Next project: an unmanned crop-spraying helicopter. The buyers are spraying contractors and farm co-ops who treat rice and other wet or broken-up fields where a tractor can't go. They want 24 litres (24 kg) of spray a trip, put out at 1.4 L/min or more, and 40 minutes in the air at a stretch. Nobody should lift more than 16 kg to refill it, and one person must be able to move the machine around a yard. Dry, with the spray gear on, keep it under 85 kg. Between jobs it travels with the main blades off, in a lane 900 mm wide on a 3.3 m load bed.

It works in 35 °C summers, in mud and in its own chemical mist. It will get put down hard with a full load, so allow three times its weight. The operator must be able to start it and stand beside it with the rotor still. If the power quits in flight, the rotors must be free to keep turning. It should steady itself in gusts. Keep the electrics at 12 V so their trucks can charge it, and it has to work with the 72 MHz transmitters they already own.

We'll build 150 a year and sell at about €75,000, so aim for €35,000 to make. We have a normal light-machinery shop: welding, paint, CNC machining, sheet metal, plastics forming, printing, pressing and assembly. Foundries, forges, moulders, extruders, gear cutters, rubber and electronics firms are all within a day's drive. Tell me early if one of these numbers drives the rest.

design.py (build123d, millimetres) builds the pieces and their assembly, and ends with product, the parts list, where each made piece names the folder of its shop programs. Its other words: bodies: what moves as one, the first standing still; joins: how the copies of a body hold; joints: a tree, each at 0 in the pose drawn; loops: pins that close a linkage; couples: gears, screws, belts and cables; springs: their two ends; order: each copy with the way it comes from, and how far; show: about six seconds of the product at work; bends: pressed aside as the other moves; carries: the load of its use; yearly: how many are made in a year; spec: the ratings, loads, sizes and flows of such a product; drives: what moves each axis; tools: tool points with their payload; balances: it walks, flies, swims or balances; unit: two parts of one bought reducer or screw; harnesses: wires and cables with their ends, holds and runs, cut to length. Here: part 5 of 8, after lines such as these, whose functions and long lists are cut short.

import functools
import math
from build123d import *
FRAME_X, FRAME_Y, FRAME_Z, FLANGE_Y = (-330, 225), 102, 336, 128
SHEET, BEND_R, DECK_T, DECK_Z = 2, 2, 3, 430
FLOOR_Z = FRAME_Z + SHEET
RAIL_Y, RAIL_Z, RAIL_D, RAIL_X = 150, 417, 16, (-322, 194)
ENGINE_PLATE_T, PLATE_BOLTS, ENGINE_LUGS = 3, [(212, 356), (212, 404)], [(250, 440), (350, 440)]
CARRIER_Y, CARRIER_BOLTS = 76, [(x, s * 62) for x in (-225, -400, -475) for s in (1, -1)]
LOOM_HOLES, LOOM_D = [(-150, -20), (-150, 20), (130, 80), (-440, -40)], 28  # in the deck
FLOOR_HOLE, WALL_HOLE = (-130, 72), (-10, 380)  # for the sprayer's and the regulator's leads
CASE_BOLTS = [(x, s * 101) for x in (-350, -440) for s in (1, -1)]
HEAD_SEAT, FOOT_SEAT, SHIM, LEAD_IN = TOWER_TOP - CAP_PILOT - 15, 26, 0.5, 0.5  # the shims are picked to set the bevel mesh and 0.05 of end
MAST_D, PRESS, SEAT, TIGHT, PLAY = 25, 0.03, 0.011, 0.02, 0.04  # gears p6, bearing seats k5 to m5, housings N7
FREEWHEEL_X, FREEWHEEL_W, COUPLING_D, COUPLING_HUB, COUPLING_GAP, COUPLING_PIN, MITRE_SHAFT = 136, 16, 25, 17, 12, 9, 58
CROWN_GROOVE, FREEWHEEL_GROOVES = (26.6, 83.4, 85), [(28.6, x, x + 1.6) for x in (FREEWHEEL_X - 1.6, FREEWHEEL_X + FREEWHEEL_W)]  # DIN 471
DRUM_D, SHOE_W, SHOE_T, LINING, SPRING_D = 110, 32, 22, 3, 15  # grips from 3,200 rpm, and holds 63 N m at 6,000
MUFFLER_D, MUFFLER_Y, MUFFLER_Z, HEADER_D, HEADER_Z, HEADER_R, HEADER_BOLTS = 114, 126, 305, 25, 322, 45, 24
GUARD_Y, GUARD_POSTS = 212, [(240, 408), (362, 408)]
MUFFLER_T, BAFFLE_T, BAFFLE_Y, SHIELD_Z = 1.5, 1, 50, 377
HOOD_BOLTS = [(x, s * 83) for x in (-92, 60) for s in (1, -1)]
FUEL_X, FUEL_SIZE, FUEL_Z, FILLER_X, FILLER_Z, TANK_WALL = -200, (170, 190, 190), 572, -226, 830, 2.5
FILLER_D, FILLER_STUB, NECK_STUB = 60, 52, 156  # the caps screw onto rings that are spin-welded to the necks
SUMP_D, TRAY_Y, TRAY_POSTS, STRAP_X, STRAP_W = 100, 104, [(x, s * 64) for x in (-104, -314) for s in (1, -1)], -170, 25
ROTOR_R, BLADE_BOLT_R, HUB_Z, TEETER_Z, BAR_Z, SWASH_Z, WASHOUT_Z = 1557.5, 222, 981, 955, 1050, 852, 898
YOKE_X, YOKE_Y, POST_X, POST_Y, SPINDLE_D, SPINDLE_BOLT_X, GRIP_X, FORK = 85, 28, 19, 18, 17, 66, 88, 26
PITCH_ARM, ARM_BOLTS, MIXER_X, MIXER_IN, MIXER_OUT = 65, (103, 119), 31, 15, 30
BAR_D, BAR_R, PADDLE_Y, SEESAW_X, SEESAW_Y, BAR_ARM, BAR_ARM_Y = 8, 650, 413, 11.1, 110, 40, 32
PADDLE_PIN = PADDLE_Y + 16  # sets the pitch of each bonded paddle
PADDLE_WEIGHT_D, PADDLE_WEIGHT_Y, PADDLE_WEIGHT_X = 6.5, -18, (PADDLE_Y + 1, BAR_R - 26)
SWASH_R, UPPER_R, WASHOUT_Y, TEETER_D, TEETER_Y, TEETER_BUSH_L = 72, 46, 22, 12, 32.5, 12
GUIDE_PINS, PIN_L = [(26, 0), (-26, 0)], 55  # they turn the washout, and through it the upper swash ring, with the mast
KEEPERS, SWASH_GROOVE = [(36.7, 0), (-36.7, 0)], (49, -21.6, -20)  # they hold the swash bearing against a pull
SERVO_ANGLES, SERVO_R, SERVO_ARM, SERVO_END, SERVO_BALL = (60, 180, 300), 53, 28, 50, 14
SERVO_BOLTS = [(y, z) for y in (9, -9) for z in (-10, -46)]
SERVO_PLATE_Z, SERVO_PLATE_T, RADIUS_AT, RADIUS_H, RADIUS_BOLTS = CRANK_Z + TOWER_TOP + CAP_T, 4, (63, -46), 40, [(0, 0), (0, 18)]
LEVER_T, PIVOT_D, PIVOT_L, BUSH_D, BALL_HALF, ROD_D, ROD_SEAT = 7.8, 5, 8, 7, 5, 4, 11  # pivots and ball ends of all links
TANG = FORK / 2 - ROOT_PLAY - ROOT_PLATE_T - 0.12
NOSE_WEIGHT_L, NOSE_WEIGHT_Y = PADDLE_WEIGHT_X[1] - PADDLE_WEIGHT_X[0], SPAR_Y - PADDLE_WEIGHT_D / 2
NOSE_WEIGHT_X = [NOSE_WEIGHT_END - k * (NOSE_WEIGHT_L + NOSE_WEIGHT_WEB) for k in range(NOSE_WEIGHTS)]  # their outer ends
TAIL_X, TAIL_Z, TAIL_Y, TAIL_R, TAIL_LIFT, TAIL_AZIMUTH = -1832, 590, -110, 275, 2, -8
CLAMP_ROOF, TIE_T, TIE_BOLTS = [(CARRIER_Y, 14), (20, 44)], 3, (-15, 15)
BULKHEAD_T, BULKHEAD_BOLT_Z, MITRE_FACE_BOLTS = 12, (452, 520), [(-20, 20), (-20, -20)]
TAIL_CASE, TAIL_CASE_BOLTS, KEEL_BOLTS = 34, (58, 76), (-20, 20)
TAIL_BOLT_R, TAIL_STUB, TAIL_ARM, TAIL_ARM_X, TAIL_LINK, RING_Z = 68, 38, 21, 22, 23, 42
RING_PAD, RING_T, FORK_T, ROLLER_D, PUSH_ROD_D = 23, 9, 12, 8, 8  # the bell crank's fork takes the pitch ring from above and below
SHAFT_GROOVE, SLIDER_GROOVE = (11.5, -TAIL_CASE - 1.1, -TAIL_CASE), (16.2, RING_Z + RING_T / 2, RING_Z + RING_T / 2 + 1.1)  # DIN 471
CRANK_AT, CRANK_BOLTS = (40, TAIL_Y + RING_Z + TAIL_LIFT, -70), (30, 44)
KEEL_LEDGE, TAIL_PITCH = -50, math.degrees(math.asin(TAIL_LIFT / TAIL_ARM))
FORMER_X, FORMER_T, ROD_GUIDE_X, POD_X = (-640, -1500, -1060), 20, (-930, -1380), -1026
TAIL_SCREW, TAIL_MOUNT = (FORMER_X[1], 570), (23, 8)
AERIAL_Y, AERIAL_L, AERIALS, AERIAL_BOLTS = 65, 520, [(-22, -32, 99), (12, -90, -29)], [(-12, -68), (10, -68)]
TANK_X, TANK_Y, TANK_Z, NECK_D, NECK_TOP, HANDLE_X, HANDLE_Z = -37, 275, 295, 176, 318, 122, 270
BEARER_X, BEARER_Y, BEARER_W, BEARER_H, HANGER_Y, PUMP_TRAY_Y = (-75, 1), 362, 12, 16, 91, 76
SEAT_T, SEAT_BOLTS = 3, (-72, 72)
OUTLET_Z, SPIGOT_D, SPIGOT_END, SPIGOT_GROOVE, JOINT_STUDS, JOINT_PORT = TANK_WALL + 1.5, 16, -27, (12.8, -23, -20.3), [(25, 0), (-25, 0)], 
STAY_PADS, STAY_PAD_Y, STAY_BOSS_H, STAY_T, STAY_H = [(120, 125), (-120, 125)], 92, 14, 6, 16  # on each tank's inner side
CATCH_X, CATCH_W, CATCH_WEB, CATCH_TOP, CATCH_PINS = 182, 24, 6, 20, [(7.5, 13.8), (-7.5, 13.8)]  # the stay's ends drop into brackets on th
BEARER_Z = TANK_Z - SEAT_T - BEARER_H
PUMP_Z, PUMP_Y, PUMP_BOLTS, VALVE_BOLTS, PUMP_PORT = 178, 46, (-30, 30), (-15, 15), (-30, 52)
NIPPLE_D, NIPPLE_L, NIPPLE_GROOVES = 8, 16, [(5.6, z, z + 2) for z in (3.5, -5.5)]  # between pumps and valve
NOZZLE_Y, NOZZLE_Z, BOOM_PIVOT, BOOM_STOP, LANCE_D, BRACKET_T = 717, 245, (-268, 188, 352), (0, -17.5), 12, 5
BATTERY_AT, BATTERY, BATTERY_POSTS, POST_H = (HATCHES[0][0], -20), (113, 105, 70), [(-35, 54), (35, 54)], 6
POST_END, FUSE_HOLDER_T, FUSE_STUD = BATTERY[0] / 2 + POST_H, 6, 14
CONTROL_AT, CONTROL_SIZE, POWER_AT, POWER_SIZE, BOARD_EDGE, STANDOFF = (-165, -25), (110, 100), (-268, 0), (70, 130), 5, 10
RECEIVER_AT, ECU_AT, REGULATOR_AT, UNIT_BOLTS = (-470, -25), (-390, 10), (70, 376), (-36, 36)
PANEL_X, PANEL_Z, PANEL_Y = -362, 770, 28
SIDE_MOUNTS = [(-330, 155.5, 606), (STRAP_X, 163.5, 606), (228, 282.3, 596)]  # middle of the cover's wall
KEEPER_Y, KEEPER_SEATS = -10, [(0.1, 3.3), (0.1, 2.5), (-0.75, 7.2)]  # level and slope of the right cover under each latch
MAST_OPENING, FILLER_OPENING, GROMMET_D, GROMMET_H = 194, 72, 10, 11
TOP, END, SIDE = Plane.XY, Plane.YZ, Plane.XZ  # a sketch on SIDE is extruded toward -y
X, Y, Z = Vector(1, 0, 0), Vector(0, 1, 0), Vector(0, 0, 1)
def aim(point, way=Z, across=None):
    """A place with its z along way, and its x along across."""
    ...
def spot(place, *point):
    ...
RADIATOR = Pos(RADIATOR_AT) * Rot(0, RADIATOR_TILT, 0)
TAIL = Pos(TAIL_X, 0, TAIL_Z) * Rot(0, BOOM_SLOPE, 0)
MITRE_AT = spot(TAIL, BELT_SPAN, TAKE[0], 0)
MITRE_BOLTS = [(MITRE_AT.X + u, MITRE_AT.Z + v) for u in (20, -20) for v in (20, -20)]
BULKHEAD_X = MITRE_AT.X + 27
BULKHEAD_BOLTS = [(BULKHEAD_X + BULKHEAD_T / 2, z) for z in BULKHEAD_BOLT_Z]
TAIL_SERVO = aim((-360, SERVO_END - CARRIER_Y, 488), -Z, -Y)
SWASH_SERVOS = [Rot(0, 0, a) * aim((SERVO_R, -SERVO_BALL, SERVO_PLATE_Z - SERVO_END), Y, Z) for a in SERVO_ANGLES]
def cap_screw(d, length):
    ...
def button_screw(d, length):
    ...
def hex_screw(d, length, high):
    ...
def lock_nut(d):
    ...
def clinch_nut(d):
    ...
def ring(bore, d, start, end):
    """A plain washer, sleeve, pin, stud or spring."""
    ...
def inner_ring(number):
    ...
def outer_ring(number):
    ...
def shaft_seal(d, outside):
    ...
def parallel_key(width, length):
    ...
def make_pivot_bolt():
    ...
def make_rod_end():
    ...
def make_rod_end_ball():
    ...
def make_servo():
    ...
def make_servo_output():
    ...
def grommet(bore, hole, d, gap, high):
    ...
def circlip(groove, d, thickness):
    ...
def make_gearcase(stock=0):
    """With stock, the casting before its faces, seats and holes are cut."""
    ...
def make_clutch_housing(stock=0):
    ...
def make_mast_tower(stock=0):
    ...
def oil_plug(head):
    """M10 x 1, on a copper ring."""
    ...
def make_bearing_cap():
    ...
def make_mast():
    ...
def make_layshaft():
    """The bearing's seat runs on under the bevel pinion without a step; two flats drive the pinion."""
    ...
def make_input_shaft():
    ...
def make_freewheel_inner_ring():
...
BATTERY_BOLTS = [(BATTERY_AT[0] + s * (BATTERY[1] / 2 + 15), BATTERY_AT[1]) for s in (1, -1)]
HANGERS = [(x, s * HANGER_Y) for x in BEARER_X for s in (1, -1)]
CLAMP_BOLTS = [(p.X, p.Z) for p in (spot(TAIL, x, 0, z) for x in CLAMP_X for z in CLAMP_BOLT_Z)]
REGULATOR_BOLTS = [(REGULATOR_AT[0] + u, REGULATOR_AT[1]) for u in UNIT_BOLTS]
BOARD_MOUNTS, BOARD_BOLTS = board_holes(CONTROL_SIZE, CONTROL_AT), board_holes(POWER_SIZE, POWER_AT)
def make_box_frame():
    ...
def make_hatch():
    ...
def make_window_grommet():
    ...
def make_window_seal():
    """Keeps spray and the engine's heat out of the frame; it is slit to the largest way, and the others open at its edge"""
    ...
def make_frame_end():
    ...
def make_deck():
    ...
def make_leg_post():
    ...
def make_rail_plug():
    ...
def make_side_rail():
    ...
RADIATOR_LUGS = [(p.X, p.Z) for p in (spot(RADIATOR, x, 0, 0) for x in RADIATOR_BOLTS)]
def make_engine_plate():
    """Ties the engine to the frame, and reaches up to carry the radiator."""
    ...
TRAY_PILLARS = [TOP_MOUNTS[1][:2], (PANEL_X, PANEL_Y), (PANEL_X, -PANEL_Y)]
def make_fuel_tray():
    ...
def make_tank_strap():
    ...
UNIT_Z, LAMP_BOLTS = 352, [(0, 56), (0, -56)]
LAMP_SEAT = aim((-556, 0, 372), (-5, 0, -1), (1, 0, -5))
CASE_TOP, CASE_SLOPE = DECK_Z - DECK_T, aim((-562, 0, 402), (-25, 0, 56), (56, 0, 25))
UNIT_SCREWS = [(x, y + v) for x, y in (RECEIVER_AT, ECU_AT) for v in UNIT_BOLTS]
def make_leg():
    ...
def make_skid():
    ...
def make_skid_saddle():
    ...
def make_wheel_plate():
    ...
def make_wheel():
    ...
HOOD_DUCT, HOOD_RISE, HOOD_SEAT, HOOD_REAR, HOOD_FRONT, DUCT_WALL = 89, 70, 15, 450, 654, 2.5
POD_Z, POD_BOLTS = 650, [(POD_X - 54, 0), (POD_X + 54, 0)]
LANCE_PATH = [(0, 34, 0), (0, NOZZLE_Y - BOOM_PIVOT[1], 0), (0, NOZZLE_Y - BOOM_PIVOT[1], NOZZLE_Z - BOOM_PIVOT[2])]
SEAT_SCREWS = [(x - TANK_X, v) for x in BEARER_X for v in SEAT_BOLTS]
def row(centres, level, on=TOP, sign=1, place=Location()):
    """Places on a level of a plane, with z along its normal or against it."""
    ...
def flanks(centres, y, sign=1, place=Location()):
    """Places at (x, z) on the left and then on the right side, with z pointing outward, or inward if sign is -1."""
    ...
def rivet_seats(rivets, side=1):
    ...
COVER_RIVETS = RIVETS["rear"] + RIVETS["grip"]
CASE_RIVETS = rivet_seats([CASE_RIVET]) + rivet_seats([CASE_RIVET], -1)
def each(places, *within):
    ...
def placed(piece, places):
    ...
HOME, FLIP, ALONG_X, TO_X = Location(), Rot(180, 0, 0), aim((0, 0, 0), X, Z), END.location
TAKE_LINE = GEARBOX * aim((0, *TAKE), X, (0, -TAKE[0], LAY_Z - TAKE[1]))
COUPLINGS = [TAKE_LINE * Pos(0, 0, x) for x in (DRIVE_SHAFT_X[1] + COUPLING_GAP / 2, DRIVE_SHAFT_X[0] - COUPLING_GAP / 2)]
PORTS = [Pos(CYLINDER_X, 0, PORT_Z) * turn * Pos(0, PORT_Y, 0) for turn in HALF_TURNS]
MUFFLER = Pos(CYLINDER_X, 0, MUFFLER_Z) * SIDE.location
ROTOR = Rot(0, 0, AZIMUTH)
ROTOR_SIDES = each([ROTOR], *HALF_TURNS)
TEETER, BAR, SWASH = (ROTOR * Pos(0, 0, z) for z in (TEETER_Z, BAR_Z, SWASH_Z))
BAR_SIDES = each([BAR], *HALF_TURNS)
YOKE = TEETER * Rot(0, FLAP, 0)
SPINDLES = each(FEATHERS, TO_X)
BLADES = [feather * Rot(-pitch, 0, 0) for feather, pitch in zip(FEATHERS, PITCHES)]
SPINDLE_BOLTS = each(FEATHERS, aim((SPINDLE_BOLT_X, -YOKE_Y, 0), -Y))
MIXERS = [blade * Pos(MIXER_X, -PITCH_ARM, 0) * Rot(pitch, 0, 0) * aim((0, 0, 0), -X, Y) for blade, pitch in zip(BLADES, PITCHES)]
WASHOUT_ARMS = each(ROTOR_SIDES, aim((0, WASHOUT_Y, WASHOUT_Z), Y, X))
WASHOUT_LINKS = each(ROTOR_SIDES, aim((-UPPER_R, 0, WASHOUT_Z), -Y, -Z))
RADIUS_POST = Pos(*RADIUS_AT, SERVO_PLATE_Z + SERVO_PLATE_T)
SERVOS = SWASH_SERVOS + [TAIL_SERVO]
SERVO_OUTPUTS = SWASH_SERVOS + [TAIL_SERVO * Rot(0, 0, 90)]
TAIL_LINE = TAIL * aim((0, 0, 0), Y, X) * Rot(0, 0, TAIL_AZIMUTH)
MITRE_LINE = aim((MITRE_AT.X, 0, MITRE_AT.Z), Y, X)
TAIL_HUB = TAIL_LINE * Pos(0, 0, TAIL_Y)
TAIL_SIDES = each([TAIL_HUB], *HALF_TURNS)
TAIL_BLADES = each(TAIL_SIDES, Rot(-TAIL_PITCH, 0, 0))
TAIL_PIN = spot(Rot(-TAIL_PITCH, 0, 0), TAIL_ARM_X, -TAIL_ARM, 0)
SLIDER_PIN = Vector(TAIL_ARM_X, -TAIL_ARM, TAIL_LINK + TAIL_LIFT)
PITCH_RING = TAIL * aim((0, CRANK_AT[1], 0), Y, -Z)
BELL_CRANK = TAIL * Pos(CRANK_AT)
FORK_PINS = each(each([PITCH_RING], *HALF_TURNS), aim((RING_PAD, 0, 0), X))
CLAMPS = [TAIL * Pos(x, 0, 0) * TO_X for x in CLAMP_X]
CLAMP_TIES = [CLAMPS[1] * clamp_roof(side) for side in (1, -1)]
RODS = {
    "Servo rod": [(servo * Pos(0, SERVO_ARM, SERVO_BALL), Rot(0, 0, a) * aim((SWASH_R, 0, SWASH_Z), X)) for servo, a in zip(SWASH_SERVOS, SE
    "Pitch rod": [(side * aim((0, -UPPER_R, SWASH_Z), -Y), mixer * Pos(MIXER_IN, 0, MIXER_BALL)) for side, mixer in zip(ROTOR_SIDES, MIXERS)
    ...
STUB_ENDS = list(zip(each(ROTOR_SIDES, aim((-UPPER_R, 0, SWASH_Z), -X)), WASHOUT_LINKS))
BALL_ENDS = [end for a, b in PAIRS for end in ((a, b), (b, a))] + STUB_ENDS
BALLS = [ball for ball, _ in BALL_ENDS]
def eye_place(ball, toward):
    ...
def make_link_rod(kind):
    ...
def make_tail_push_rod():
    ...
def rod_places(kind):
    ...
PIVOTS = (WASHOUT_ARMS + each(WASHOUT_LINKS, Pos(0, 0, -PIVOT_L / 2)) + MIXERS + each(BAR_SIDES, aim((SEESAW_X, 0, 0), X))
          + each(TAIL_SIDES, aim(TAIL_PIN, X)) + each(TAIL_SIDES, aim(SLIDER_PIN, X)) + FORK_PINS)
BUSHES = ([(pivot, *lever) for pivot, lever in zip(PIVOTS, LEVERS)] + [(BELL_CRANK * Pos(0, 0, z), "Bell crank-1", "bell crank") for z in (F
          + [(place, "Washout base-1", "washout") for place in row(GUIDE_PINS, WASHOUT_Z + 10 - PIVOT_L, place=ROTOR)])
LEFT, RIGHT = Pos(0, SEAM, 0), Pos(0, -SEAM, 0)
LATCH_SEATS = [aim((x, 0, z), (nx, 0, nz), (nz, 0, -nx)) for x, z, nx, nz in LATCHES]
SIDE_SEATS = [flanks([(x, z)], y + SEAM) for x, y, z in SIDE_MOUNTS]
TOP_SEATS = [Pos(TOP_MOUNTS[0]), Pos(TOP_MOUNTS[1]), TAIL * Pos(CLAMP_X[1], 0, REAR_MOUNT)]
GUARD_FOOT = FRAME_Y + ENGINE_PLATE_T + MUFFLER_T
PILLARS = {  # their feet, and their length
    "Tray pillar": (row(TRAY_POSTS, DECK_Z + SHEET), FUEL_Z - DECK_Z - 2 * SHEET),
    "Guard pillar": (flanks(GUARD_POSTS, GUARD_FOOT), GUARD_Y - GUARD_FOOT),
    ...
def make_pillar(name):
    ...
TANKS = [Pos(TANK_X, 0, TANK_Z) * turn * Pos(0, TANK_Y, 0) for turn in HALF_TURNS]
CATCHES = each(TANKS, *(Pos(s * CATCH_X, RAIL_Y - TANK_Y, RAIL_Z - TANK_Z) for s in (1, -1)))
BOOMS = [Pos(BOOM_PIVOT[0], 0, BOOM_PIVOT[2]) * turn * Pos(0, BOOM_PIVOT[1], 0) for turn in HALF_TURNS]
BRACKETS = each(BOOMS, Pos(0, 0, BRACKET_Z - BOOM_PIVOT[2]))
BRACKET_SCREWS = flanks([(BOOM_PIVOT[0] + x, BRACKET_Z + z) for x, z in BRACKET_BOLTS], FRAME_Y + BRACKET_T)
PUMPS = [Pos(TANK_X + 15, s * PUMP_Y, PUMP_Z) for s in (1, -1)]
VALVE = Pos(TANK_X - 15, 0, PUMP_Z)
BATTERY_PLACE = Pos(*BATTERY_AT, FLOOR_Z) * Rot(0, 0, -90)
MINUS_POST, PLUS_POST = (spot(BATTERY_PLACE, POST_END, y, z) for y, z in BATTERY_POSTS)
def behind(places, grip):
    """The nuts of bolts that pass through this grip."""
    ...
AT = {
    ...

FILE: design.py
    "Lid spacer": row(CLEANER_BOLTS, 0, place=Pos(CLEANER_AT)),
    "Air cleaner lid": [Pos(CLEANER_AT + Z * LID_Z)],
    "Lid screw": row(CLEANER_BOLTS, LID_Z + 3, place=Pos(CLEANER_AT)),
    "Radiator": [RADIATOR],
    "Radiator screw": flanks(RADIATOR_LUGS, FRAME_Y + ENGINE_PLATE_T),
    "Lower coolant hose": [HOME],
    "Upper coolant hose": [HOME],
    "Hose clip": [aim(path[end], Vector(path[near]) - Vector(path[end])) for path in (HOSE_LOW, HOSE_HIGH) for end, near in ((0, 1), (-1, -2))],
    "Exhaust ring": PORTS,
    "Header pipe": PORTS,
    "Header flange": each(PORTS, FLIP),
    "Header bolt": each(PORTS, *row([(HEADER_BOLTS, 0), (-HEADER_BOLTS, 0)], -5, sign=-1)),
    "Muffler shell": [MUFFLER],
    "Muffler end": [MUFFLER * Pos(0, 0, -MUFFLER_Y - 1.5)],
    "Muffler outlet end": [MUFFLER * Pos(0, 0, MUFFLER_Y)],
    "Muffler baffle": [MUFFLER * Pos(0, 0, -BAFFLE_Y - BAFFLE_T) * Rot(0, 0, 180), MUFFLER * Pos(0, 0, BAFFLE_Y)],
    "Muffler stay": row([(0, 0)], -GUARD_FOOT, SIDE) + row([(0, 0)], GUARD_FOOT - MUFFLER_T, SIDE),
    "Heat shield": [Pos(0, 0, SHIELD_Z)],
    "Tail pipe": [Pos(spot(MUFFLER, *TAIL_PIPE_AT, MUFFLER_Y))],
    "Guard pillar": PILLARS["Guard pillar"][0],
    "Guard pillar nut": behind(PILLARS["Guard pillar"][0], ENGINE_PLATE_T + MUFFLER_T),
    "Muffler guard": row([(0, 0)], -GUARD_Y - SHEET, SIDE) + row([(0, 0)], GUARD_Y, SIDE),
    "Guard screw": flanks(GUARD_POSTS, GUARD_Y + SHEET),
    "Tray pillar": PILLARS["Tray pillar"][0],
    "Tray pillar nut": behind(PILLARS["Tray pillar"][0], SHEET + DECK_T),
    "Fuel tray": [HOME],
    "Tray screw": row(TRAY_POSTS, FUEL_Z),
    "Fuel tank": [Pos(FUEL_X, 0, FUEL_Z)],
    "Filler ring": [Pos(FILLER_X, 0, FILLER_Z)],
    "Pump grommet": [Pos(FUEL_X, 0, FUEL_Z + FUEL_SIZE[2] - TANK_WALL / 2) * Pos(FUEL_PUMP_AT)],
    "Fuel pump": [Pos(FUEL_X, 0, FUEL_Z + FUEL_SIZE[2]) * Pos(FUEL_PUMP_AT)],
    "Fuel cap": [Pos(FILLER_X, 0, FILLER_Z)],
    "Tank strap": [Pos(STRAP_X, 0, 0)],
    # Swashplate and servos
    "Servo plate": [Pos(0, 0, SERVO_PLATE_Z)],
    "Servo": SERVOS,
    "Servo output": SERVO_OUTPUTS,
    "Servo screw": each(SWASH_SERVOS, *row(SERVO_BOLTS, SERVO_END + SERVO_PLATE_T, END)) + row(SERVO_BOLTS, SERVO_END + SHEET, END, place=TAIL_SERVO),
    "Servo arm": each(SERVO_OUTPUTS, Pos(0, 0, 4)),
    "Servo arm screw": each(SERVO_OUTPUTS, *row([(0, 6), (0, -6)], 9)),
    "Radius post": [RADIUS_POST],
    "Radius post screw": row(RADIUS_BOLTS, -SERVO_PLATE_T, sign=-1, place=RADIUS_POST),
    "Swash lower ring": [Pos(0, 0, SWASH_Z)],
    "Swash bearing inner ring": [SWASH * Pos(0, 0, -20)],
    "Swash bearing outer ring": [SWASH * Pos(0, 0, -20)],
    "Swash snap ring": [SWASH * Pos(0, 0, SWASH_GROOVE[1])],
    "Keeper washer": row(KEEPERS, SWASH_Z - 13),
    "Keeper screw": row(KEEPERS, SWASH_Z - 12),
    "Swash upper ring": [SWASH],
    "Swash ball": [SWASH],
    "Swash ball seat": [SWASH],
    "Washout base": [ROTOR * Pos(0, 0, WASHOUT_Z)],
    "Washout bush": [ROTOR * Pos(0, 0, WASHOUT_Z)],
    "Washout arm": WASHOUT_ARMS,
    "Washout link": WASHOUT_LINKS,
    "Mast boot": [Pos(0, 0, WASHOUT_Z - 26), Pos(0, 0, TEETER_Z - 36)],
    "Rod end": [eye_place(*end) for end in BALL_ENDS],
    "Rod end ball": BALLS,
    "Ball screw": each(BALLS, Pos(0, 0, BALL_HALF)),
    "Rod end stud": [eye_place(*end) * TO_X * Pos(0, 0, 28) for end in STUB_ENDS],
    "Servo rod": rod_places("Servo rod"),
    "Pitch rod": rod_places("Pitch rod"),
    "Seesaw rod": rod_places("Seesaw rod"),
    "Paddle rod": rod_places("Paddle rod"),
    "Tail push rod": rod_places("Tail push rod"),
    "Push rod stud": [eye_place(*RODS["Tail push rod"][0][::s]) * TO_X * Pos(0, 0, ROD_SEAT) * FLIP for s in (1, -1)],
    "Radius rod": rod_places("Radius rod"),
    "Pivot bolt": PIVOTS,
    "Pivot bush": [place for place, _, _ in BUSHES],
    # Rotor head
    "Centre hub": [TEETER],
    "Guide pin": row(GUIDE_PINS, -9, sign=-1, place=TEETER) + [BELL_CRANK * Pos(0, 0, -PIVOT_L / 2)],
    "Yoke": [YOKE],
    "Teeter bush": flanks([(0, 0)], TEETER_Y - TEETER_BUSH_L - 0.4, place=TEETER),
    "Teeter bolt": [TEETER * aim((0, -TEETER_Y, 0), -Y)],
    "Teeter nut": [TEETER * aim((0, TEETER_Y, 0), Y)],
    "Teeter damper": each(ROTOR_SIDES, aim((POST_X, 0, TEETER_Z + 35), X, Y)),
    "Spindle": SPINDLES,
    "Spindle bolt": SPINDLE_BOLTS,
    "Spindle nut": behind(SPINDLE_BOLTS, 2 * YOKE_Y),
    "Spindle spacer": each(SPINDLES, Pos(0, 0, YOKE_X), Pos(0, 0, 136)),
    "Grip root bearing inner ring": each(SPINDLES, Pos(0, 0, GRIP_X)),
    "Grip root bearing outer ring": each(SPINDLES, Pos(0, 0, GRIP_X)),
    "Grip end bearing inner ring": each(SPINDLES, Pos(0, 0, 139)),
    "Grip end bearing outer ring": each(SPINDLES, Pos(0, 0, 139)),
    "Grip thrust race": each(SPINDLES, Pos(0, 0, 127)),
    "Spindle thrust race": each(SPINDLES, Pos(0, 0, 130)),
    "Blade grip": each(BLADES, TO_X),
    "Pitch arm": BLADES,
    "Pitch arm screw": each(BLADES, *row([(x, 0) for x in ARM_BOLTS], 32, SIDE)),
    "Mixing lever": MIXERS,
    "Main blade": BLADES,
    "Lower blade shell": BLADES,
    "Blade spar": BLADES,
    "Blade core": BLADES,
    "Root plate": each(each(BLADES, HOME, FLIP), Pos(0, 0, TANG + 0.12)),
    "Root bush": each(BLADES, Pos(BLADE_BOLT_R, 0, 0)),
    "Blade bolt": each(BLADES, Pos(BLADE_BOLT_R, 0, 23)),
    "Blade washer": each(BLADES, Pos(BLADE_BOLT_R, 0, -23) * FLIP),
    "Blade nut": each(BLADES, Pos(BLADE_BOLT_R, 0, -25) * FLIP),
    "Seesaw": [BAR],
    "Bar bearing inner ring": flanks([(0, 0)], SEESAW_Y - 5, place=BAR),
    "Bar bearing outer ring": flanks([(0, 0)], SEESAW_Y - 5, place=BAR),
    "Stabilizer bar": [BAR * SIDE.location],
    "Bar arm": BAR_SIDES,
    "Bar spacer": each(BAR_SIDES, aim((0, BAR_ARM_Y, 0), Y)),
    "Bar pin": each(BAR_SIDES, Pos(0, BAR_ARM_Y, 0)) + each(BAR_SIDES, Pos(0, PADDLE_PIN, 0)),
    "Bar weight": each(BAR_SIDES, aim((0, PADDLE_Y, 0), Y)),
    "Paddle": each(BAR_SIDES, Rot(0, 0, 90)),
    "Paddle weight": each(BAR_SIDES, Rot(0, 0, 90)) + each(BLADES, *(Pos(end - PADDLE_WEIGHT_X[1], NOSE_WEIGHT_Y - PADDLE_WEIGHT_Y, 0) for end in NOSE_WEIGHT_X)),
    # Tail
    "Boom carrier": [HOME],
    "Carrier screw": row(CARRIER_BOLTS, DECK_Z + SHEET),
    "Tail drive shaft": [TAKE_LINE],
    "Shaft coupling": each(COUPLINGS, HOME, FLIP),
    "Coupling spider": COUPLINGS,
    "Coupling pin": each(COUPLINGS, *row([(0, s * (COUPLING_GAP / 2 + COUPLING_PIN)) for s in (1, -1)], 0, END)),
    "Mitre gearbox": [Pos(MITRE_AT)],
    "Mitre input": [TAKE_LINE * Pos(0, 0, MITRE_AT.X)],
    "Mitre output": [MITRE_LINE],
    "Mitre screw": row(MITRE_BOLTS, -CARRIER_Y - SHEET, SIDE, -1),
    "Carrier bulkhead": [Pos(BULKHEAD_X, 0, 0) * TO_X],
    "Mitre face screw": row(MITRE_FACE_BOLTS, 27 + BULKHEAD_T, END, place=Pos(MITRE_AT)),
    "Pulley": [MITRE_LINE, TAIL_LINE],
    "Pulley key": each([MITRE_LINE, TAIL_LINE], Pos(3.5, 0, -16)),
    "Pulley set screw": each([MITRE_LINE, TAIL_LINE], aim((0, 12, -14), Y)),
    "Tail belt": [TAIL * SIDE.location],
    "Boom clamp": CLAMPS,
    "Clamp screw": flanks(CLAMP_BOLTS, CARRIER_Y + SHEET) + each(CLAMP_TIES, *row(TIE_SCREWS, TIE_T)) + flanks(BULKHEAD_BOLTS, CARRIER_Y + SHEET),
    "Pinch screw": each(CLAMPS, aim((13, -44, 0), X)),
    "Clamp tie": CLAMP_TIES,
    "Boom tube": [TAIL * TO_X],
    "Tail case": [TAIL],
    "Tail case bolt": row([(x, 0) for x in TAIL_CASE_BOLTS], TAIL_CASE, SIDE, place=TAIL),
    "Tail case nut": row([(x, 0) for x in TAIL_CASE_BOLTS], -TAIL_CASE, SIDE, -1, TAIL),
    "Tail bearing inner ring": flanks([(0, 0)], TAIL_CASE - 8, place=TAIL),
    "Tail bearing outer ring": flanks([(0, 0)], TAIL_CASE - 8, place=TAIL),
    "Tail shaft": [TAIL_LINE],
    "Tail shaft circlip": [TAIL_LINE * Pos(0, 0, SHAFT_GROOVE[1])],
    "Pulley spacer": [TAIL_LINE * Pos(0, 0, z) for z in (-26, 10, 18)],
    "Tail hub": [TAIL_HUB * TO_X],
    "Hub pin": [TAIL_HUB * SIDE.location],
    "Tail grip": TAIL_BLADES,
    "Tail grip bearing inner ring": each(TAIL_SIDES, TO_X * Pos(0, 0, 14), TO_X * Pos(0, 0, 26)),
    "Tail grip bearing outer ring": each(TAIL_SIDES, TO_X * Pos(0, 0, 14), TO_X * Pos(0, 0, 26)),
    "Tail thrust seat": each(TAIL_SIDES, TO_X * Pos(0, 0, TAIL_STUB - 4) * FLIP),
    "Tail grip thrust race": each(TAIL_SIDES, TO_X * Pos(0, 0, TAIL_STUB - 4)),
    "Tail hub thrust race": each(TAIL_SIDES, TO_X * Pos(0, 0, TAIL_STUB - 3)),
    "Tail grip washer": each(TAIL_SIDES, TO_X * Pos(0, 0, TAIL_STUB)),
    "Tail grip screw": each(TAIL_SIDES, TO_X * Pos(0, 0, TAIL_STUB + 2)),
    "Tail blade": TAIL_BLADES,
    "Tail root bush": each(TAIL_BLADES, Pos(TAIL_BOLT_R, 0, 0)),
    "Tail blade washer": each(TAIL_BLADES, Pos(TAIL_BOLT_R, 0, 11), Pos(TAIL_BOLT_R, 0, -11) * FLIP),
    "Tail blade bolt": each(TAIL_BLADES, Pos(TAIL_BOLT_R, 0, 12.6)),
    "Tail blade nut": each(TAIL_BLADES, Pos(TAIL_BOLT_R, 0, -12.6) * FLIP),
    "Tail link": each(TAIL_SIDES, aim(TAIL_PIN, X, SLIDER_PIN - TAIL_PIN)),
    "Pitch slider": [TAIL_HUB * Pos(0, 0, TAIL_LIFT)],
    "Slider bush": [TAIL_HUB * Pos(0, 0, TAIL_LIFT + TAIL_LINK - 1.5)],
    "Slider bearing inner ring": [PITCH_RING * Pos(0, 0, RING_T / 2 - 7)],
    "Slider bearing outer ring": [PITCH_RING * Pos(0, 0, RING_T / 2 - 7)],
    "Slider circlip": [PITCH_RING * Pos(0, 0, RING_T / 2 + 0.1)],
    "Pitch ring": [PITCH_RING],
    "Fork roller": FORK_PINS,
    "Bell crank": [BELL_CRANK],
    "Crank bracket": [TAIL],
    "Crank bracket screw": row([(x, 0) for x in CRANK_BOLTS], KEEL_LEDGE - 6, sign=-1, place=TAIL),
    "Tail keel": [TAIL],
    "Keel screw": row([(x, 0) for x in KEEL_BOLTS], -27, place=TAIL),
    "Tail guard": [TAIL * GUARD],
    "Guard sleeve": [TAIL * GUARD],
    "Aerial bracket": [TAIL],
    "Aerial bolt": row(AERIAL_BOLTS, 9, SIDE, place=TAIL),
    "Aerial nut": row(AERIAL_BOLTS, -15, SIDE, -1, TAIL),
    "Whip aerial": each([TAIL], *AERIAL_SEATS),
    "Aerial tip": each(each([TAIL], *AERIAL_SEATS), Pos(0, 0, AERIAL_L)),
    # Sprayer
    "Tank bearer": [Pos(x, 0, BEARER_Z) for x in BEARER_X],
    "Hanger spacer": row(HANGERS, BEARER_Z + BEARER_H),
    "Hanger bolt": row(HANGERS, BEARER_Z - SHEET, sign=-1),
    "Hanger nut": row(HANGERS, FLOOR_Z),
    "Tank seat": each(TANKS, Pos(0, 0, -SEAT_T)),
    "Seat screw": each(TANKS, *row(SEAT_SCREWS, 0)),
    "Tank stand": [Pos(TANK_X, s * (BEARER_Y + 8), BEARER_Z + BEARER_H / 2) for s in (1, -1)],
    "Stand screw": flanks([(x, BEARER_Z + BEARER_H / 2) for x in BEARER_X], BEARER_Y + 16),
    "Spray tank": TANKS,
    "Neck ring": each(TANKS, Pos(0, 0, NECK_TOP)),
    "Tank cap": each(TANKS, Pos(0, 0, NECK_TOP)),
    "Tank handle": each(TANKS, Pos(0, 0, HANDLE_Z)),
    "Handle nut": each(TANKS, *row([(HANDLE_X, 0), (-HANDLE_X, 0)], HANDLE_Z)),
    "Handle washer": each(TANKS, *row([(HANDLE_X, 0), (-HANDLE_X, 0)], HANDLE_Z - TANK_WALL, sign=-1)),
    "Handle inner nut": each(TANKS, *row([(HANDLE_X, 0), (-HANDLE_X, 0)], HANDLE_Z - TANK_WALL - 2.5, sign=-1)),
    "Tank outlet": each(TANKS, Pos(0, 0, OUTLET_Z)),
    "Outlet nut": each(TANKS, FLIP),
    "Outlet O-ring": each(TANKS, Pos(0, 0, OUTLET_Z + sum(SPIGOT_GROOVE[1:]) / 2)),
    "Outlet gasket": each(TANKS, Pos(0, 0, TANK_WALL - 0.15)),
    "Outlet washer": each(TANKS, Pos(0, 0, TANK_WALL)),
    "Tank valve": each(TANKS, Pos(0, 0, OUTLET_Z)),
    "Tank joint": each(TANKS, Pos(0, 0, -SEAT_T)),
    "Joint stud": each(TANKS, *row(JOINT_STUDS, 0, sign=-1)),
    "Joint nut": each(TANKS, *row(JOINT_STUDS, -SEAT_T - 3, sign=-1)),
    "Stay boss": each(TANKS, *row(STAY_PADS, STAY_PAD_Y, SIDE)),
    "Tank stay": each(TANKS, *row([(0, STAY_PADS[0][1])], STAY_PAD_Y + STAY_BOSS_H, SIDE)),
    "Stay screw": each(TANKS, *row(STAY_PADS, STAY_PAD_Y + STAY_BOSS_H + STAY_T, SIDE)),
    "Stay bracket": CATCHES,
    "Stay set screw": each(CATCHES, Pos(0, 0, RAIL_D / 2 + 10)),
    "Tank pin": [catch * aim((x, 25, z), Y, Z) for catch, (x, z) in zip(CATCHES, CATCH_PINS[::-1] * 2)],
    "Pump tray": [HOME],
    "Spray pump": PUMPS,
    "Switch valve": [VALVE],
    "Port nipple": flanks([(0, PUMP_PORT[1])], 24, place=VALVE),
    "Nipple O-ring": each(flanks([(0, PUMP_PORT[1])], 24, place=VALVE), *(Pos(0, 0, (a + b) / 2) for _, a, b in NIPPLE_GROOVES)),
    "Pump screw": each(PUMPS, *row([(u, 0) for u in PUMP_BOLTS], -SHEET, sign=-1)) + row([(-35, v) for v in VALVE_BOLTS], -SHEET, sign=-1, place=VALVE),
    "Boom bracket": BRACKETS,
    "Bracket screw": BRACKET_SCREWS,
    "Bracket nut": behind(BRACKET_SCREWS, BRACKET_T + SHEET),
    "Stop screw": each(BRACKETS, Pos(BOOM_STOP)),
    "Stop nut": behind(each(BRACKETS, Pos(BOOM_STOP)), BRACKET_T),
    "Friction washer": BRACKETS,
    "Boom knuckle": [BOOMS[0], BOOMS[1] * Rot(0, 180, 0)],
    "Boom bolt": each(BOOMS, Pos(0, 0, 12)),
    "Boom nut": behind(BRACKETS, BRACKET_T),
    "Spray boom": BOOMS,
    "Nozzle": each(BOOMS, Pos(LANCE_PATH[-1])) + [VALVE * Pos(0, 0, 28)],
    # Electrics
    "Flight control board": [Pos(*CONTROL_AT, FRAME_Z + STANDOFF)],
    "Power board": [Pos(*POWER_AT, FRAME_Z + STANDOFF)],
    "Board standoff": row(BOARD_BOLTS, FRAME_Z),
    "Board screw": row(BOARD_BOLTS, FRAME_Z + STANDOFF + 1.6),
    "Board mount": row(BOARD_MOUNTS, FLOOR_Z),
    "Board nut": row(BOARD_MOUNTS, FRAME_Z, sign=-1) + row(BOARD_MOUNTS, FRAME_Z + STANDOFF + 1.6),
    "Battery": [BATTERY_PLACE],
    "Fuse holder": [aim(PLUS_POST, -Y, X)],
    "Battery holder": [BATTERY_PLACE],
    "Battery pad": row([(BATTERY_AT[0], 0)], FRAME_Y, SIDE),
    "Battery screw": row(BATTERY_BOLTS, FLOOR_Z + 4) + [aim(PLUS_POST - FUSE_HOLDER_T * Y, -Y)],
    "Rear case": [HOME],
    "Rear case lid": [CASE_SLOPE],
    "Rear case screw": row(CASE_BOLTS, DECK_Z),
    "Receiver": [Pos(*RECEIVER_AT, UNIT_Z)],
    "Engine controller": [Pos(*ECU_AT, UNIT_Z)],
    "Unit screw": row(UNIT_SCREWS, UNIT_Z + 3),
    "Lamp screw": row(LAMP_BOLTS, 3, place=LAMP_SEAT),
    "Lamp nut": row(LAMP_BOLTS, -4.2, sign=-1, place=LAMP_SEAT),
    "Warning lamp": [LAMP_SEAT],
    "Regulator": [aim((REGULATOR_AT[0], FRAME_Y, REGULATOR_AT[1]), Y, Z)],
    "Regulator screw": row(REGULATOR_BOLTS, -FRAME_Y - 3, SIDE, -1),
    "Switch panel": [Pos(PANEL_X, 0, PANEL_Z)],
    "Panel screw": row(TRAY_PILLARS[1:], PANEL_Z + SHEET),
    "Main switch": [Pos(PANEL_X, 0, PANEL_Z)],
    "Switch nut": [Pos(PANEL_X, 0, PANEL_Z + SHEET)],
    "Deck grommet": row(LOOM_HOLES, DECK_Z - DECK_T / 2),
    "Loom seal": row(LOOM_HOLES[:2], DECK_Z - DECK_T / 2),
    "Frame grommet": row([FLOOR_HOLE], FRAME_Z + SHEET / 2) + row([WALL_HOLE], SHEET / 2 - FRAME_Y, SIDE, -1),
    # Covers
    "Left rear grille": [LEFT],
    "Left cheek grille": [LEFT],
    "Left lower grille": [LEFT],
    "Left grip grille": [LEFT],
    "Right rear grille": [RIGHT],
    "Right cheek grille": [RIGHT],
    "Right lower grille": [RIGHT],
    "Right grip grille": [RIGHT],
    "Air scoop": [HOME],
    "Hood screw": row(HOOD_BOLTS, HOOD_SEAT, place=RADIATOR),
    "Nose scoop": [HOME],
    "Rear side pillar": PILLARS["Rear side pillar"][0],
    "Middle side pillar": PILLARS["Middle side pillar"][0],
    "Front side pillar": PILLARS["Front side pillar"][0],
    "Front top pillar": PILLARS["Front top pillar"][0],
    "Middle top pillar": PILLARS["Middle top pillar"][0],
    "Rear top pillar": PILLARS["Rear top pillar"][0],
    "Panel pillar": PILLARS["Panel pillar"][0],
    "Tray clinch nut": flanks([(x, z) for x, _, z in SIDE_MOUNTS[:2]], TRAY_Y - SHEET, -1) + row(TRAY_PILLARS, FUEL_Z - SHEET, sign=-1),
    "Lid nut": behind(PILLARS["Front top pillar"][0], 3),
    "Side grommet": [seat for pair in SIDE_SEATS for seat in pair],
    "Side cover screw": each([seat for pair in SIDE_SEATS for seat in pair], Pos(0, 0, GROMMET_H / 2)),
    "Cover rivet": rivet_seats(COVER_RIVETS) + rivet_seats(COVER_RIVETS, -1) + CASE_RIVETS,
    "Top grommet": TOP_SEATS,
    "Cover knob": each(TOP_SEATS, Pos(0, 0, GROMMET_H / 2)),
    "Cover latch": LATCH_SEATS,
    "Latch keeper": [seat * Pos(0, KEEPER_Y, level) * Rot(slope, 0, 0) for seat, (level, slope) in zip(LATCH_SEATS, KEEPER_SEATS)],
    "Front former": [HOME],
    "Middle former": [HOME],
    "Rear former": [HOME],
    "Tail cover washer": flanks([TAIL_SCREW], 47.2),
    "Tail cover screw": flanks([TAIL_SCREW], 49.2),
    "Tail cover spacer": flanks([TAIL_MOUNT], TAIL_CASE, place=TAIL),
    "Tail grommet": flanks([TAIL_MOUNT], TAIL_CASE + 15, place=TAIL),
    "Tail mount screw": flanks([TAIL_MOUNT], TAIL_CASE + 20, place=TAIL),
    "Fin": [HOME],
    "Front rod guide": [HOME],
    "Rear rod guide": [HOME],
    "Pod bracket": [HOME],
    "Satellite pod": [Pos(POD_X, 0, POD_Z)],
    "Pod screw": row(POD_BOLTS, POD_Z + 4),
    "Radiator hood": [HOME],
    "Left tail body": [HOME],
    "Right tail body": [HOME],
    "Left tail cover": [HOME],
    "Right tail cover": [HOME],
    "Top cover": [HOME],
    "Left cover": [LEFT],
    "Right cover": [RIGHT],
}

if __name__ == "__main__":
    assembly = Compound(children=[
        *placed(make_box_frame(), AT["Box frame"]),  # Box frame
        *placed(make_frame_end(), AT["Frame end"]),  # Frame end
        *placed(make_window_grommet(), AT["Window grommet"]),  # Window grommet
        *placed(make_window_seal(), AT["Window seal"]),  # Window seal
        *placed(make_hatch(), AT["Hatch"]),  # Hatch
        *placed(clinch_nut(4), AT["Hatch clinch nut"]),  # Hatch clinch nut
        *placed(button_screw(4, 8), AT["Hatch screw"]),  # Hatch screw
        *placed(make_deck(), AT["Deck"]),  # Deck
        *placed(clinch_nut(5), AT["Flange clinch nut"]),  # Flange clinch nut
        *placed(clinch_nut(6), AT["Wall clinch nut"]),  # Wall clinch nut
        *placed(clinch_nut(6), AT["Deck clinch nut"]),  # Deck clinch nut
        *placed(clinch_nut(4), AT["Regulator clinch nut"]),  # Regulator clinch nut
        *placed(button_screw(5, 10), AT["Deck screw"]),  # Deck screw
        *placed(make_leg_post(), AT["Leg post"]),  # Leg post
        *placed(cap_screw(6, 30), AT["Post bolt"]),  # Post bolt
        *placed(make_side_rail(), AT["Side rail"]),  # Side rail
        *placed(make_rail_plug(), AT["Rail plug"]),  # Rail plug
        *placed(ring(0, 5, -8, 0), AT["Rail set screw"]),  # Rail set screw
        *placed(make_leg(), AT["Leg"]),  # Leg
        *placed(cap_screw(6, 25), AT["Leg bolt"]),  # Leg bolt
        *placed(make_skid(), AT["Skid"]),  # Skid
        *placed(make_skid_saddle(), AT["Skid saddle"]),  # Skid saddle
        *placed(button_screw(6, 16), AT["Saddle screw"]),  # Saddle screw
        *placed(button_screw(5, 30), AT["Skid screw"]),  # Skid screw
        *placed(make_wheel_plate(), AT["Wheel plate"]),  # Wheel plate
        *placed(button_screw(5, 35), AT["Wheel plate bolt"]),  # Wheel plate bolt
        *placed(lock_nut(5), AT["Wheel plate nut"]),  # Wheel plate nut
        *placed(make_wheel(), AT["Wheel"]),  # Wheel
        *placed(ring(6.2, 10, -10, 10), AT["Axle sleeve"]),  # Axle sleeve

        *placed(button_screw(6, 35), AT["Axle bolt"]),  # Axle bolt
        *placed(lock_nut(6), AT["Axle nut"]),  # Axle nut
        *placed(make_gearcase(), AT["Gearcase"]),  # Gearcase
        *placed(cap_screw(6, 16), AT["Foot bolt"]),  # Foot bolt
        *placed(ring(10.2, 14, 0, 1), AT["Plug ring"]),  # Plug ring
        *placed(oil_plug(10), AT["Filler plug"]),  # Filler plug
        *placed(oil_plug(3), AT["Drain plug"]),  # Drain plug
        *placed(make_clutch_housing(), AT["Clutch housing"]),  # Clutch housing
        *placed(cap_screw(5, 16), AT["Housing screw"]),  # Housing screw
        *placed(ring(0, 4, 0, 24), AT["Housing dowel"]),  # Housing dowel
        *placed(make_mast_tower(), AT["Mast tower"]),  # Mast tower
        *placed(cap_screw(6, 16), AT["Tower screw"]),  # Tower screw
        *placed(make_bearing_cap(), AT["Bearing cap"]),  # Bearing cap
        *placed(cap_screw(5, 25), AT["Cap screw"]),  # Cap screw
        *placed(make_mast(), AT["Mast"]),  # Mast
        *placed(parallel_key(8, 25), AT["Mast key"]),  # Mast key
        *placed(make_crown_wheel(), AT["Crown wheel"]),  # Crown wheel
        *placed(ring(28.1, 40, 0, SHIM), AT["Crown shim"]),  # Crown shim
        *placed(circlip(CROWN_GROOVE[0], 33, 1.5), AT["Crown circlip"]),  # Crown circlip
        *placed(ring(30, 41.9, 0, SHIM), AT["Mast shim"]),  # Mast shim
        *placed(inner_ring(6004), AT["Mast foot bearing inner ring"]),  # Mast foot bearing inner ring
        *placed(outer_ring(6004), AT["Mast foot bearing outer ring"]),  # Mast foot bearing outer ring
        *placed(inner_ring(6205), AT["Mast head bearing inner ring"]),  # Mast head bearing inner ring
        *placed(outer_ring(6205), AT["Mast head bearing outer ring"]),  # Mast head bearing outer ring
        *placed(shaft_seal(25, 40), AT["Mast seal"]),  # Mast seal
        *placed(make_layshaft(), AT["Layshaft"]),  # Layshaft
        *placed(make_bevel_pinion(), AT["Bevel pinion"]),  # Bevel pinion
        *placed(ring(20.1, 28, 0, SHIM), AT["Pinion shim"]),  # Pinion shim
        *placed(ring(8.4, 23, 0, 4), AT["Pinion washer"]),  # Pinion washer
        *placed(cap_screw(8, 20), AT["Pinion bolt"]),  # Pinion bolt
        *placed(make_lay_gear(), AT["Lay gear"]),  # Lay gear
        *placed(inner_ring("NUP204"), AT["Lay rear bearing inner ring"]),  # Lay rear bearing inner ring
        *placed(outer_ring("NUP204"), AT["Lay rear bearing outer ring"]),  # Lay rear bearing outer ring
        *placed(inner_ring("NJ202"), AT["Lay front bearing inner ring"]),  # Lay front bearing inner ring
        *placed(outer_ring("NJ202"), AT["Lay front bearing outer ring"]),  # Lay front bearing outer ring
        *placed(make_input_shaft(), AT["Input shaft"]),  # Input shaft
        *placed(make_input_pinion(), AT["Input pinion"]),  # Input pinion
        *placed(inner_ring(6002), AT["Input rear bearing inner ring"]),  # Input rear bearing inner ring
        *placed(outer_ring(6002), AT["Input rear bearing outer ring"]),  # Input rear bearing outer ring
        *placed(inner_ring(6906), AT["Input front bearing inner ring"]),  # Input front bearing inner ring
        *placed(outer_ring(6906), AT["Input front bearing outer ring"]),  # Input front bearing outer ring
        *placed(shaft_seal(30, 42), AT["Input seal"]),  # Input seal
        *placed(make_tail_output_shaft(), AT["Tail output shaft"]),  # Tail output shaft
        *placed(make_tail_pinion(), AT["Tail pinion"]),  # Tail pinion
        *placed(inner_ring(6001), AT["Output bearing inner ring"]),  # Output bearing inner ring
        *placed(outer_ring(6001), AT["Output bearing outer ring"]),  # Output bearing outer ring
        *placed(shaft_seal(12, 22), AT["Output seal"]),  # Output seal
        *placed(parallel_key(6, 18), AT["Gear key"]),  # Gear key
        *placed(parallel_key(5, 18), AT["Tail pinion key"]),  # Tail pinion key
        *placed(make_freewheel_inner_ring(), AT["Freewheel inner ring"]),  # Freewheel inner ring
        *placed(outer_ring("CSK30"), AT["Freewheel outer ring"]),  # Freewheel outer ring
        *placed(parallel_key(8, 14), AT["Freewheel key"]),  # Freewheel key
        *placed(circlip(FREEWHEEL_GROOVES[0][0], 35, 1.5), AT["Freewheel circlip"]),  # Freewheel circlip
        *placed(make_clutch_drum(), AT["Clutch drum"]),  # Clutch drum
        *placed(make_clutch_hub(), AT["Clutch hub"]),  # Clutch hub
        *placed(parallel_key(6, 18), AT["Clutch key"]),  # Clutch key
        *placed(ring(8.4, 24, 0, 2), AT["Clutch washer"]),  # Clutch washer
        *placed(hex_screw(8, 20, 5.3), AT["Clutch bolt"]),  # Clutch bolt
        *placed(make_clutch_shoe(), AT["Clutch shoe"]),  # Clutch shoe
        *placed(make_clutch_lining(), AT["Clutch lining"]),  # Clutch lining
        *placed(make_shoe_bolt(), AT["Shoe bolt"]),  # Shoe bolt
        *placed(ring(SPRING_D - 5.6, SPRING_D, 0, 20), AT["Clutch spring"]),  # Clutch spring
        *placed(make_engine(), AT["Engine"]),  # Engine
        *placed(make_crankshaft(), AT["Crankshaft"]),  # Crankshaft
        *placed(cap_screw(8, 25), AT["Engine bolt"]),  # Engine bolt
        *placed(make_engine_plate(), AT["Engine plate"]),  # Engine plate
        *placed(cap_screw(8, 16), AT["Engine plate bolt"]),  # Engine plate bolt
        *placed(lock_nut(8), AT["Engine plate nut"]),  # Engine plate nut
        *placed(make_throttle_body(), AT["Throttle body"]),  # Throttle body
        *placed(make_throttle_valve(), AT["Throttle valve"]),  # Throttle valve
        *placed(make_air_cleaner_case(), AT["Air cleaner case"]),  # Air cleaner case
        *placed(cap_screw(5, 60), AT["Throttle screw"]),  # Throttle screw
        *placed(make_air_filter(), AT["Air filter"]),  # Air filter
        *placed(make_lid_gasket(), AT["Lid gasket"]),  # Lid gasket
        *placed(ring(4.5, 8, CLEANER_TOP, LID_Z), AT["Lid spacer"]),  # Lid spacer
        *placed(make_air_cleaner_lid(), AT["Air cleaner lid"]),  # Air cleaner lid
        *placed(button_screw(4.2, 16), AT["Lid screw"]),  # Lid screw
        *placed(make_radiator(), AT["Radiator"]),  # Radiator
        *placed(button_screw(6, 12), AT["Radiator screw"]),  # Radiator screw
        *placed(coolant_hose(HOSE_LOW, 50), AT["Lower coolant hose"]),  # Lower coolant hose
        *placed(coolant_hose(HOSE_HIGH, 18), AT["Upper coolant hose"]),  # Upper coolant hose
        *placed(ring(22, 23.6, 2, 10), AT["Hose clip"]),  # Hose clip
        *placed(ring(22, 30, 0, 2), AT["Exhaust ring"]),  # Exhaust ring
        *placed(make_header_pipe(), AT["Header pipe"]),  # Header pipe
        *placed(make_header_flange(), AT["Header flange"]),  # Header flange
        *placed(cap_screw(6, 16), AT["Header bolt"]),  # Header bolt
        *placed(make_muffler_shell(), AT["Muffler shell"]),  # Muffler shell
        *placed(make_muffler_end(), AT["Muffler end"]),  # Muffler end
        *placed(make_muffler_outlet_end(), AT["Muffler outlet end"]),  # Muffler outlet end
        *placed(make_muffler_baffle(), AT["Muffler baffle"]),  # Muffler baffle
        *placed(make_muffler_stay(), AT["Muffler stay"]),  # Muffler stay
        *placed(make_heat_shield(), AT["Heat shield"]),  # Heat shield
        *placed(make_tail_pipe(), AT["Tail pipe"]),  # Tail pipe
        *placed(make_pillar("Guard pillar"), AT["Guard pillar"]),  # Guard pillar
        *placed(lock_nut(5), AT["Guard pillar nut"]),  # Guard pillar nut
        *placed(make_muffler_guard(), AT["Muffler guard"]),  # Muffler guard
        *placed(button_screw(5, 10), AT["Guard screw"]),  # Guard screw
        *placed(make_pillar("Tray pillar"), AT["Tray pillar"]),  # Tray pillar
        *placed(lock_nut(5), AT["Tray pillar nut"]),  # Tray pillar nut
        *placed(make_fuel_tray(), AT["Fuel tray"]),  # Fuel tray
        *placed(button_screw(5, 10), AT["Tray screw"]),  # Tray screw
        *placed(make_fuel_tank(), AT["Fuel tank"]),  # Fuel tank
        *placed(make_neck_ring(FILLER_D, FILLER_STUB, 18), AT["Filler ring"]),  # Filler ring
        *placed(grommet(23.2, 30, 36, TANK_WALL, 7), AT["Pump grommet"]),  # Pump grommet
        *placed(make_fuel_pump(), AT["Fuel pump"]),  # Fuel pump
        *placed(make_fuel_cap(), AT["Fuel cap"]),  # Fuel cap
        *placed(make_tank_strap(), AT["Tank strap"]),  # Tank strap
        *placed(make_servo_plate(), AT["Servo plate"]),  # Servo plate
        *placed(make_servo(), AT["Servo"]),  # Servo
        *placed(make_servo_output(), AT["Servo output"]),  # Servo output
        *placed(cap_screw(4, 10), AT["Servo screw"]),  # Servo screw
        *placed(make_servo_arm(), AT["Servo arm"]),  # Servo arm
        *placed(cap_screw(3, 8), AT["Servo arm screw"]),  # Servo arm screw
        *placed(make_radius_post(), AT["Radius post"]),  # Radius post
        *placed(cap_screw(4, 10), AT["Radius post screw"]),  # Radius post screw
        *placed(make_swash_lower_ring(), AT["Swash lower ring"]),  # Swash lower ring
        *placed(inner_ring(6810), AT["Swash bearing inner ring"]),  # Swash bearing inner ring
        *placed(outer_ring(6810), AT["Swash bearing outer ring"]),  # Swash bearing outer ring
        *placed(circlip(SWASH_GROOVE[0], 53.6, 1.5), AT["Swash snap ring"]),  # Swash snap ring
        *placed(ring(4.3, 12, 0, 1), AT["Keeper washer"]),  # Keeper washer
        *placed(button_screw(4, 8), AT["Keeper screw"]),  # Keeper screw
        *placed(make_swash_upper_ring(), AT["Swash upper ring"]),  # Swash upper ring
        *placed(make_swash_ball(), AT["Swash ball"]),  # Swash ball
        *placed(make_swash_ball_seat(), AT["Swash ball seat"]),  # Swash ball seat
        *placed(make_washout_base(), AT["Washout base"]),  # Washout base
        *placed(ring(MAST_D + PLAY, MAST_D + 3, -10, 10), AT["Washout bush"]),  # Washout bush
        *placed(make_washout_arm(), AT["Washout arm"]),  # Washout arm
        *placed(make_washout_link(), AT["Washout link"]),  # Washout link
        *placed(make_mast_boot(), AT["Mast boot"]),  # Mast boot
        *placed(make_rod_end(), AT["Rod end"]),  # Rod end
        *placed(make_rod_end_ball(), AT["Rod end ball"]),  # Rod end ball
        *placed(cap_screw(4, 16), AT["Ball screw"]),  # Ball screw
        *placed(ring(0, 4, -16, 0), AT["Rod end stud"]),  # Rod end stud
        *placed(make_link_rod("Servo rod"), AT["Servo rod"]),  # Servo rod
        *placed(make_link_rod("Pitch rod"), AT["Pitch rod"]),  # Pitch rod
        *placed(make_link_rod("Seesaw rod"), AT["Seesaw rod"]),  # Seesaw rod
        *placed(make_link_rod("Paddle rod"), AT["Paddle rod"]),  # Paddle rod
        *placed(make_tail_push_rod(), AT["Tail push rod"]),  # Tail push rod
        *placed(ring(0, ROD_D, -20, 0), AT["Push rod stud"]),  # Push rod stud
        *placed(make_link_rod("Radius rod"), AT["Radius rod"]),  # Radius rod
        *placed(make_pivot_bolt(), AT["Pivot bolt"]),  # Pivot bolt
        *placed(ring(PIVOT_D + PLAY, BUSH_D, 0.1, 0.1 + LEVER_T), AT["Pivot bush"]),  # Pivot bush
        *placed(make_centre_hub(), AT["Centre hub"]),  # Centre hub
        *placed(ring(0, PIVOT_D, 0, PIN_L), AT["Guide pin"]),  # Guide pin
        *placed(make_yoke(), AT["Yoke"]),  # Yoke
        *placed(ring(TEETER_D + PLAY, TEETER_D + 2, 0, TEETER_BUSH_L), AT["Teeter bush"]),  # Teeter bush
        *placed(fitted_bolt(2 * TEETER_Y), AT["Teeter bolt"]),  # Teeter bolt
        *placed(lock_nut(10), AT["Teeter nut"]),  # Teeter nut
        *placed(make_teeter_damper(), AT["Teeter damper"]),  # Teeter damper
        *placed(make_spindle(), AT["Spindle"]),  # Spindle
        *placed(cap_screw(8, 70), AT["Spindle bolt"]),  # Spindle bolt
        *placed(lock_nut(8), AT["Spindle nut"]),  # Spindle nut
        *placed(make_spindle_spacer(), AT["Spindle spacer"]),  # Spindle spacer
        *placed(inner_ring(6903), AT["Grip root bearing inner ring"]),  # Grip root bearing inner ring
        *placed(outer_ring(6903), AT["Grip root bearing outer ring"]),  # Grip root bearing outer ring
        *placed(inner_ring(6003), AT["Grip end bearing inner ring"]),  # Grip end bearing inner ring
        *placed(outer_ring(6003), AT["Grip end bearing outer ring"]),  # Grip end bearing outer ring
        *placed(ring(18, 30, 0, 3), AT["Grip thrust race"]),  # Grip thrust race
        *placed(ring(SPINDLE_D, 29.8, 0.03, 6), AT["Spindle thrust race"]),  # Spindle thrust race
        *placed(make_blade_grip(), AT["Blade grip"]),  # Blade grip
        *placed(make_pitch_arm(), AT["Pitch arm"]),  # Pitch arm
        *placed(cap_screw(5, 20), AT["Pitch arm screw"]),  # Pitch arm screw
        *placed(make_mixing_lever(), AT["Mixing lever"]),  # Mixing lever
        *placed(make_main_blade(), AT["Main blade"]),  # Main blade
        *placed(make_lower_blade_shell(), AT["Lower blade shell"]),  # Lower blade shell
        *placed(make_blade_spar(), AT["Blade spar"]),  # Blade spar
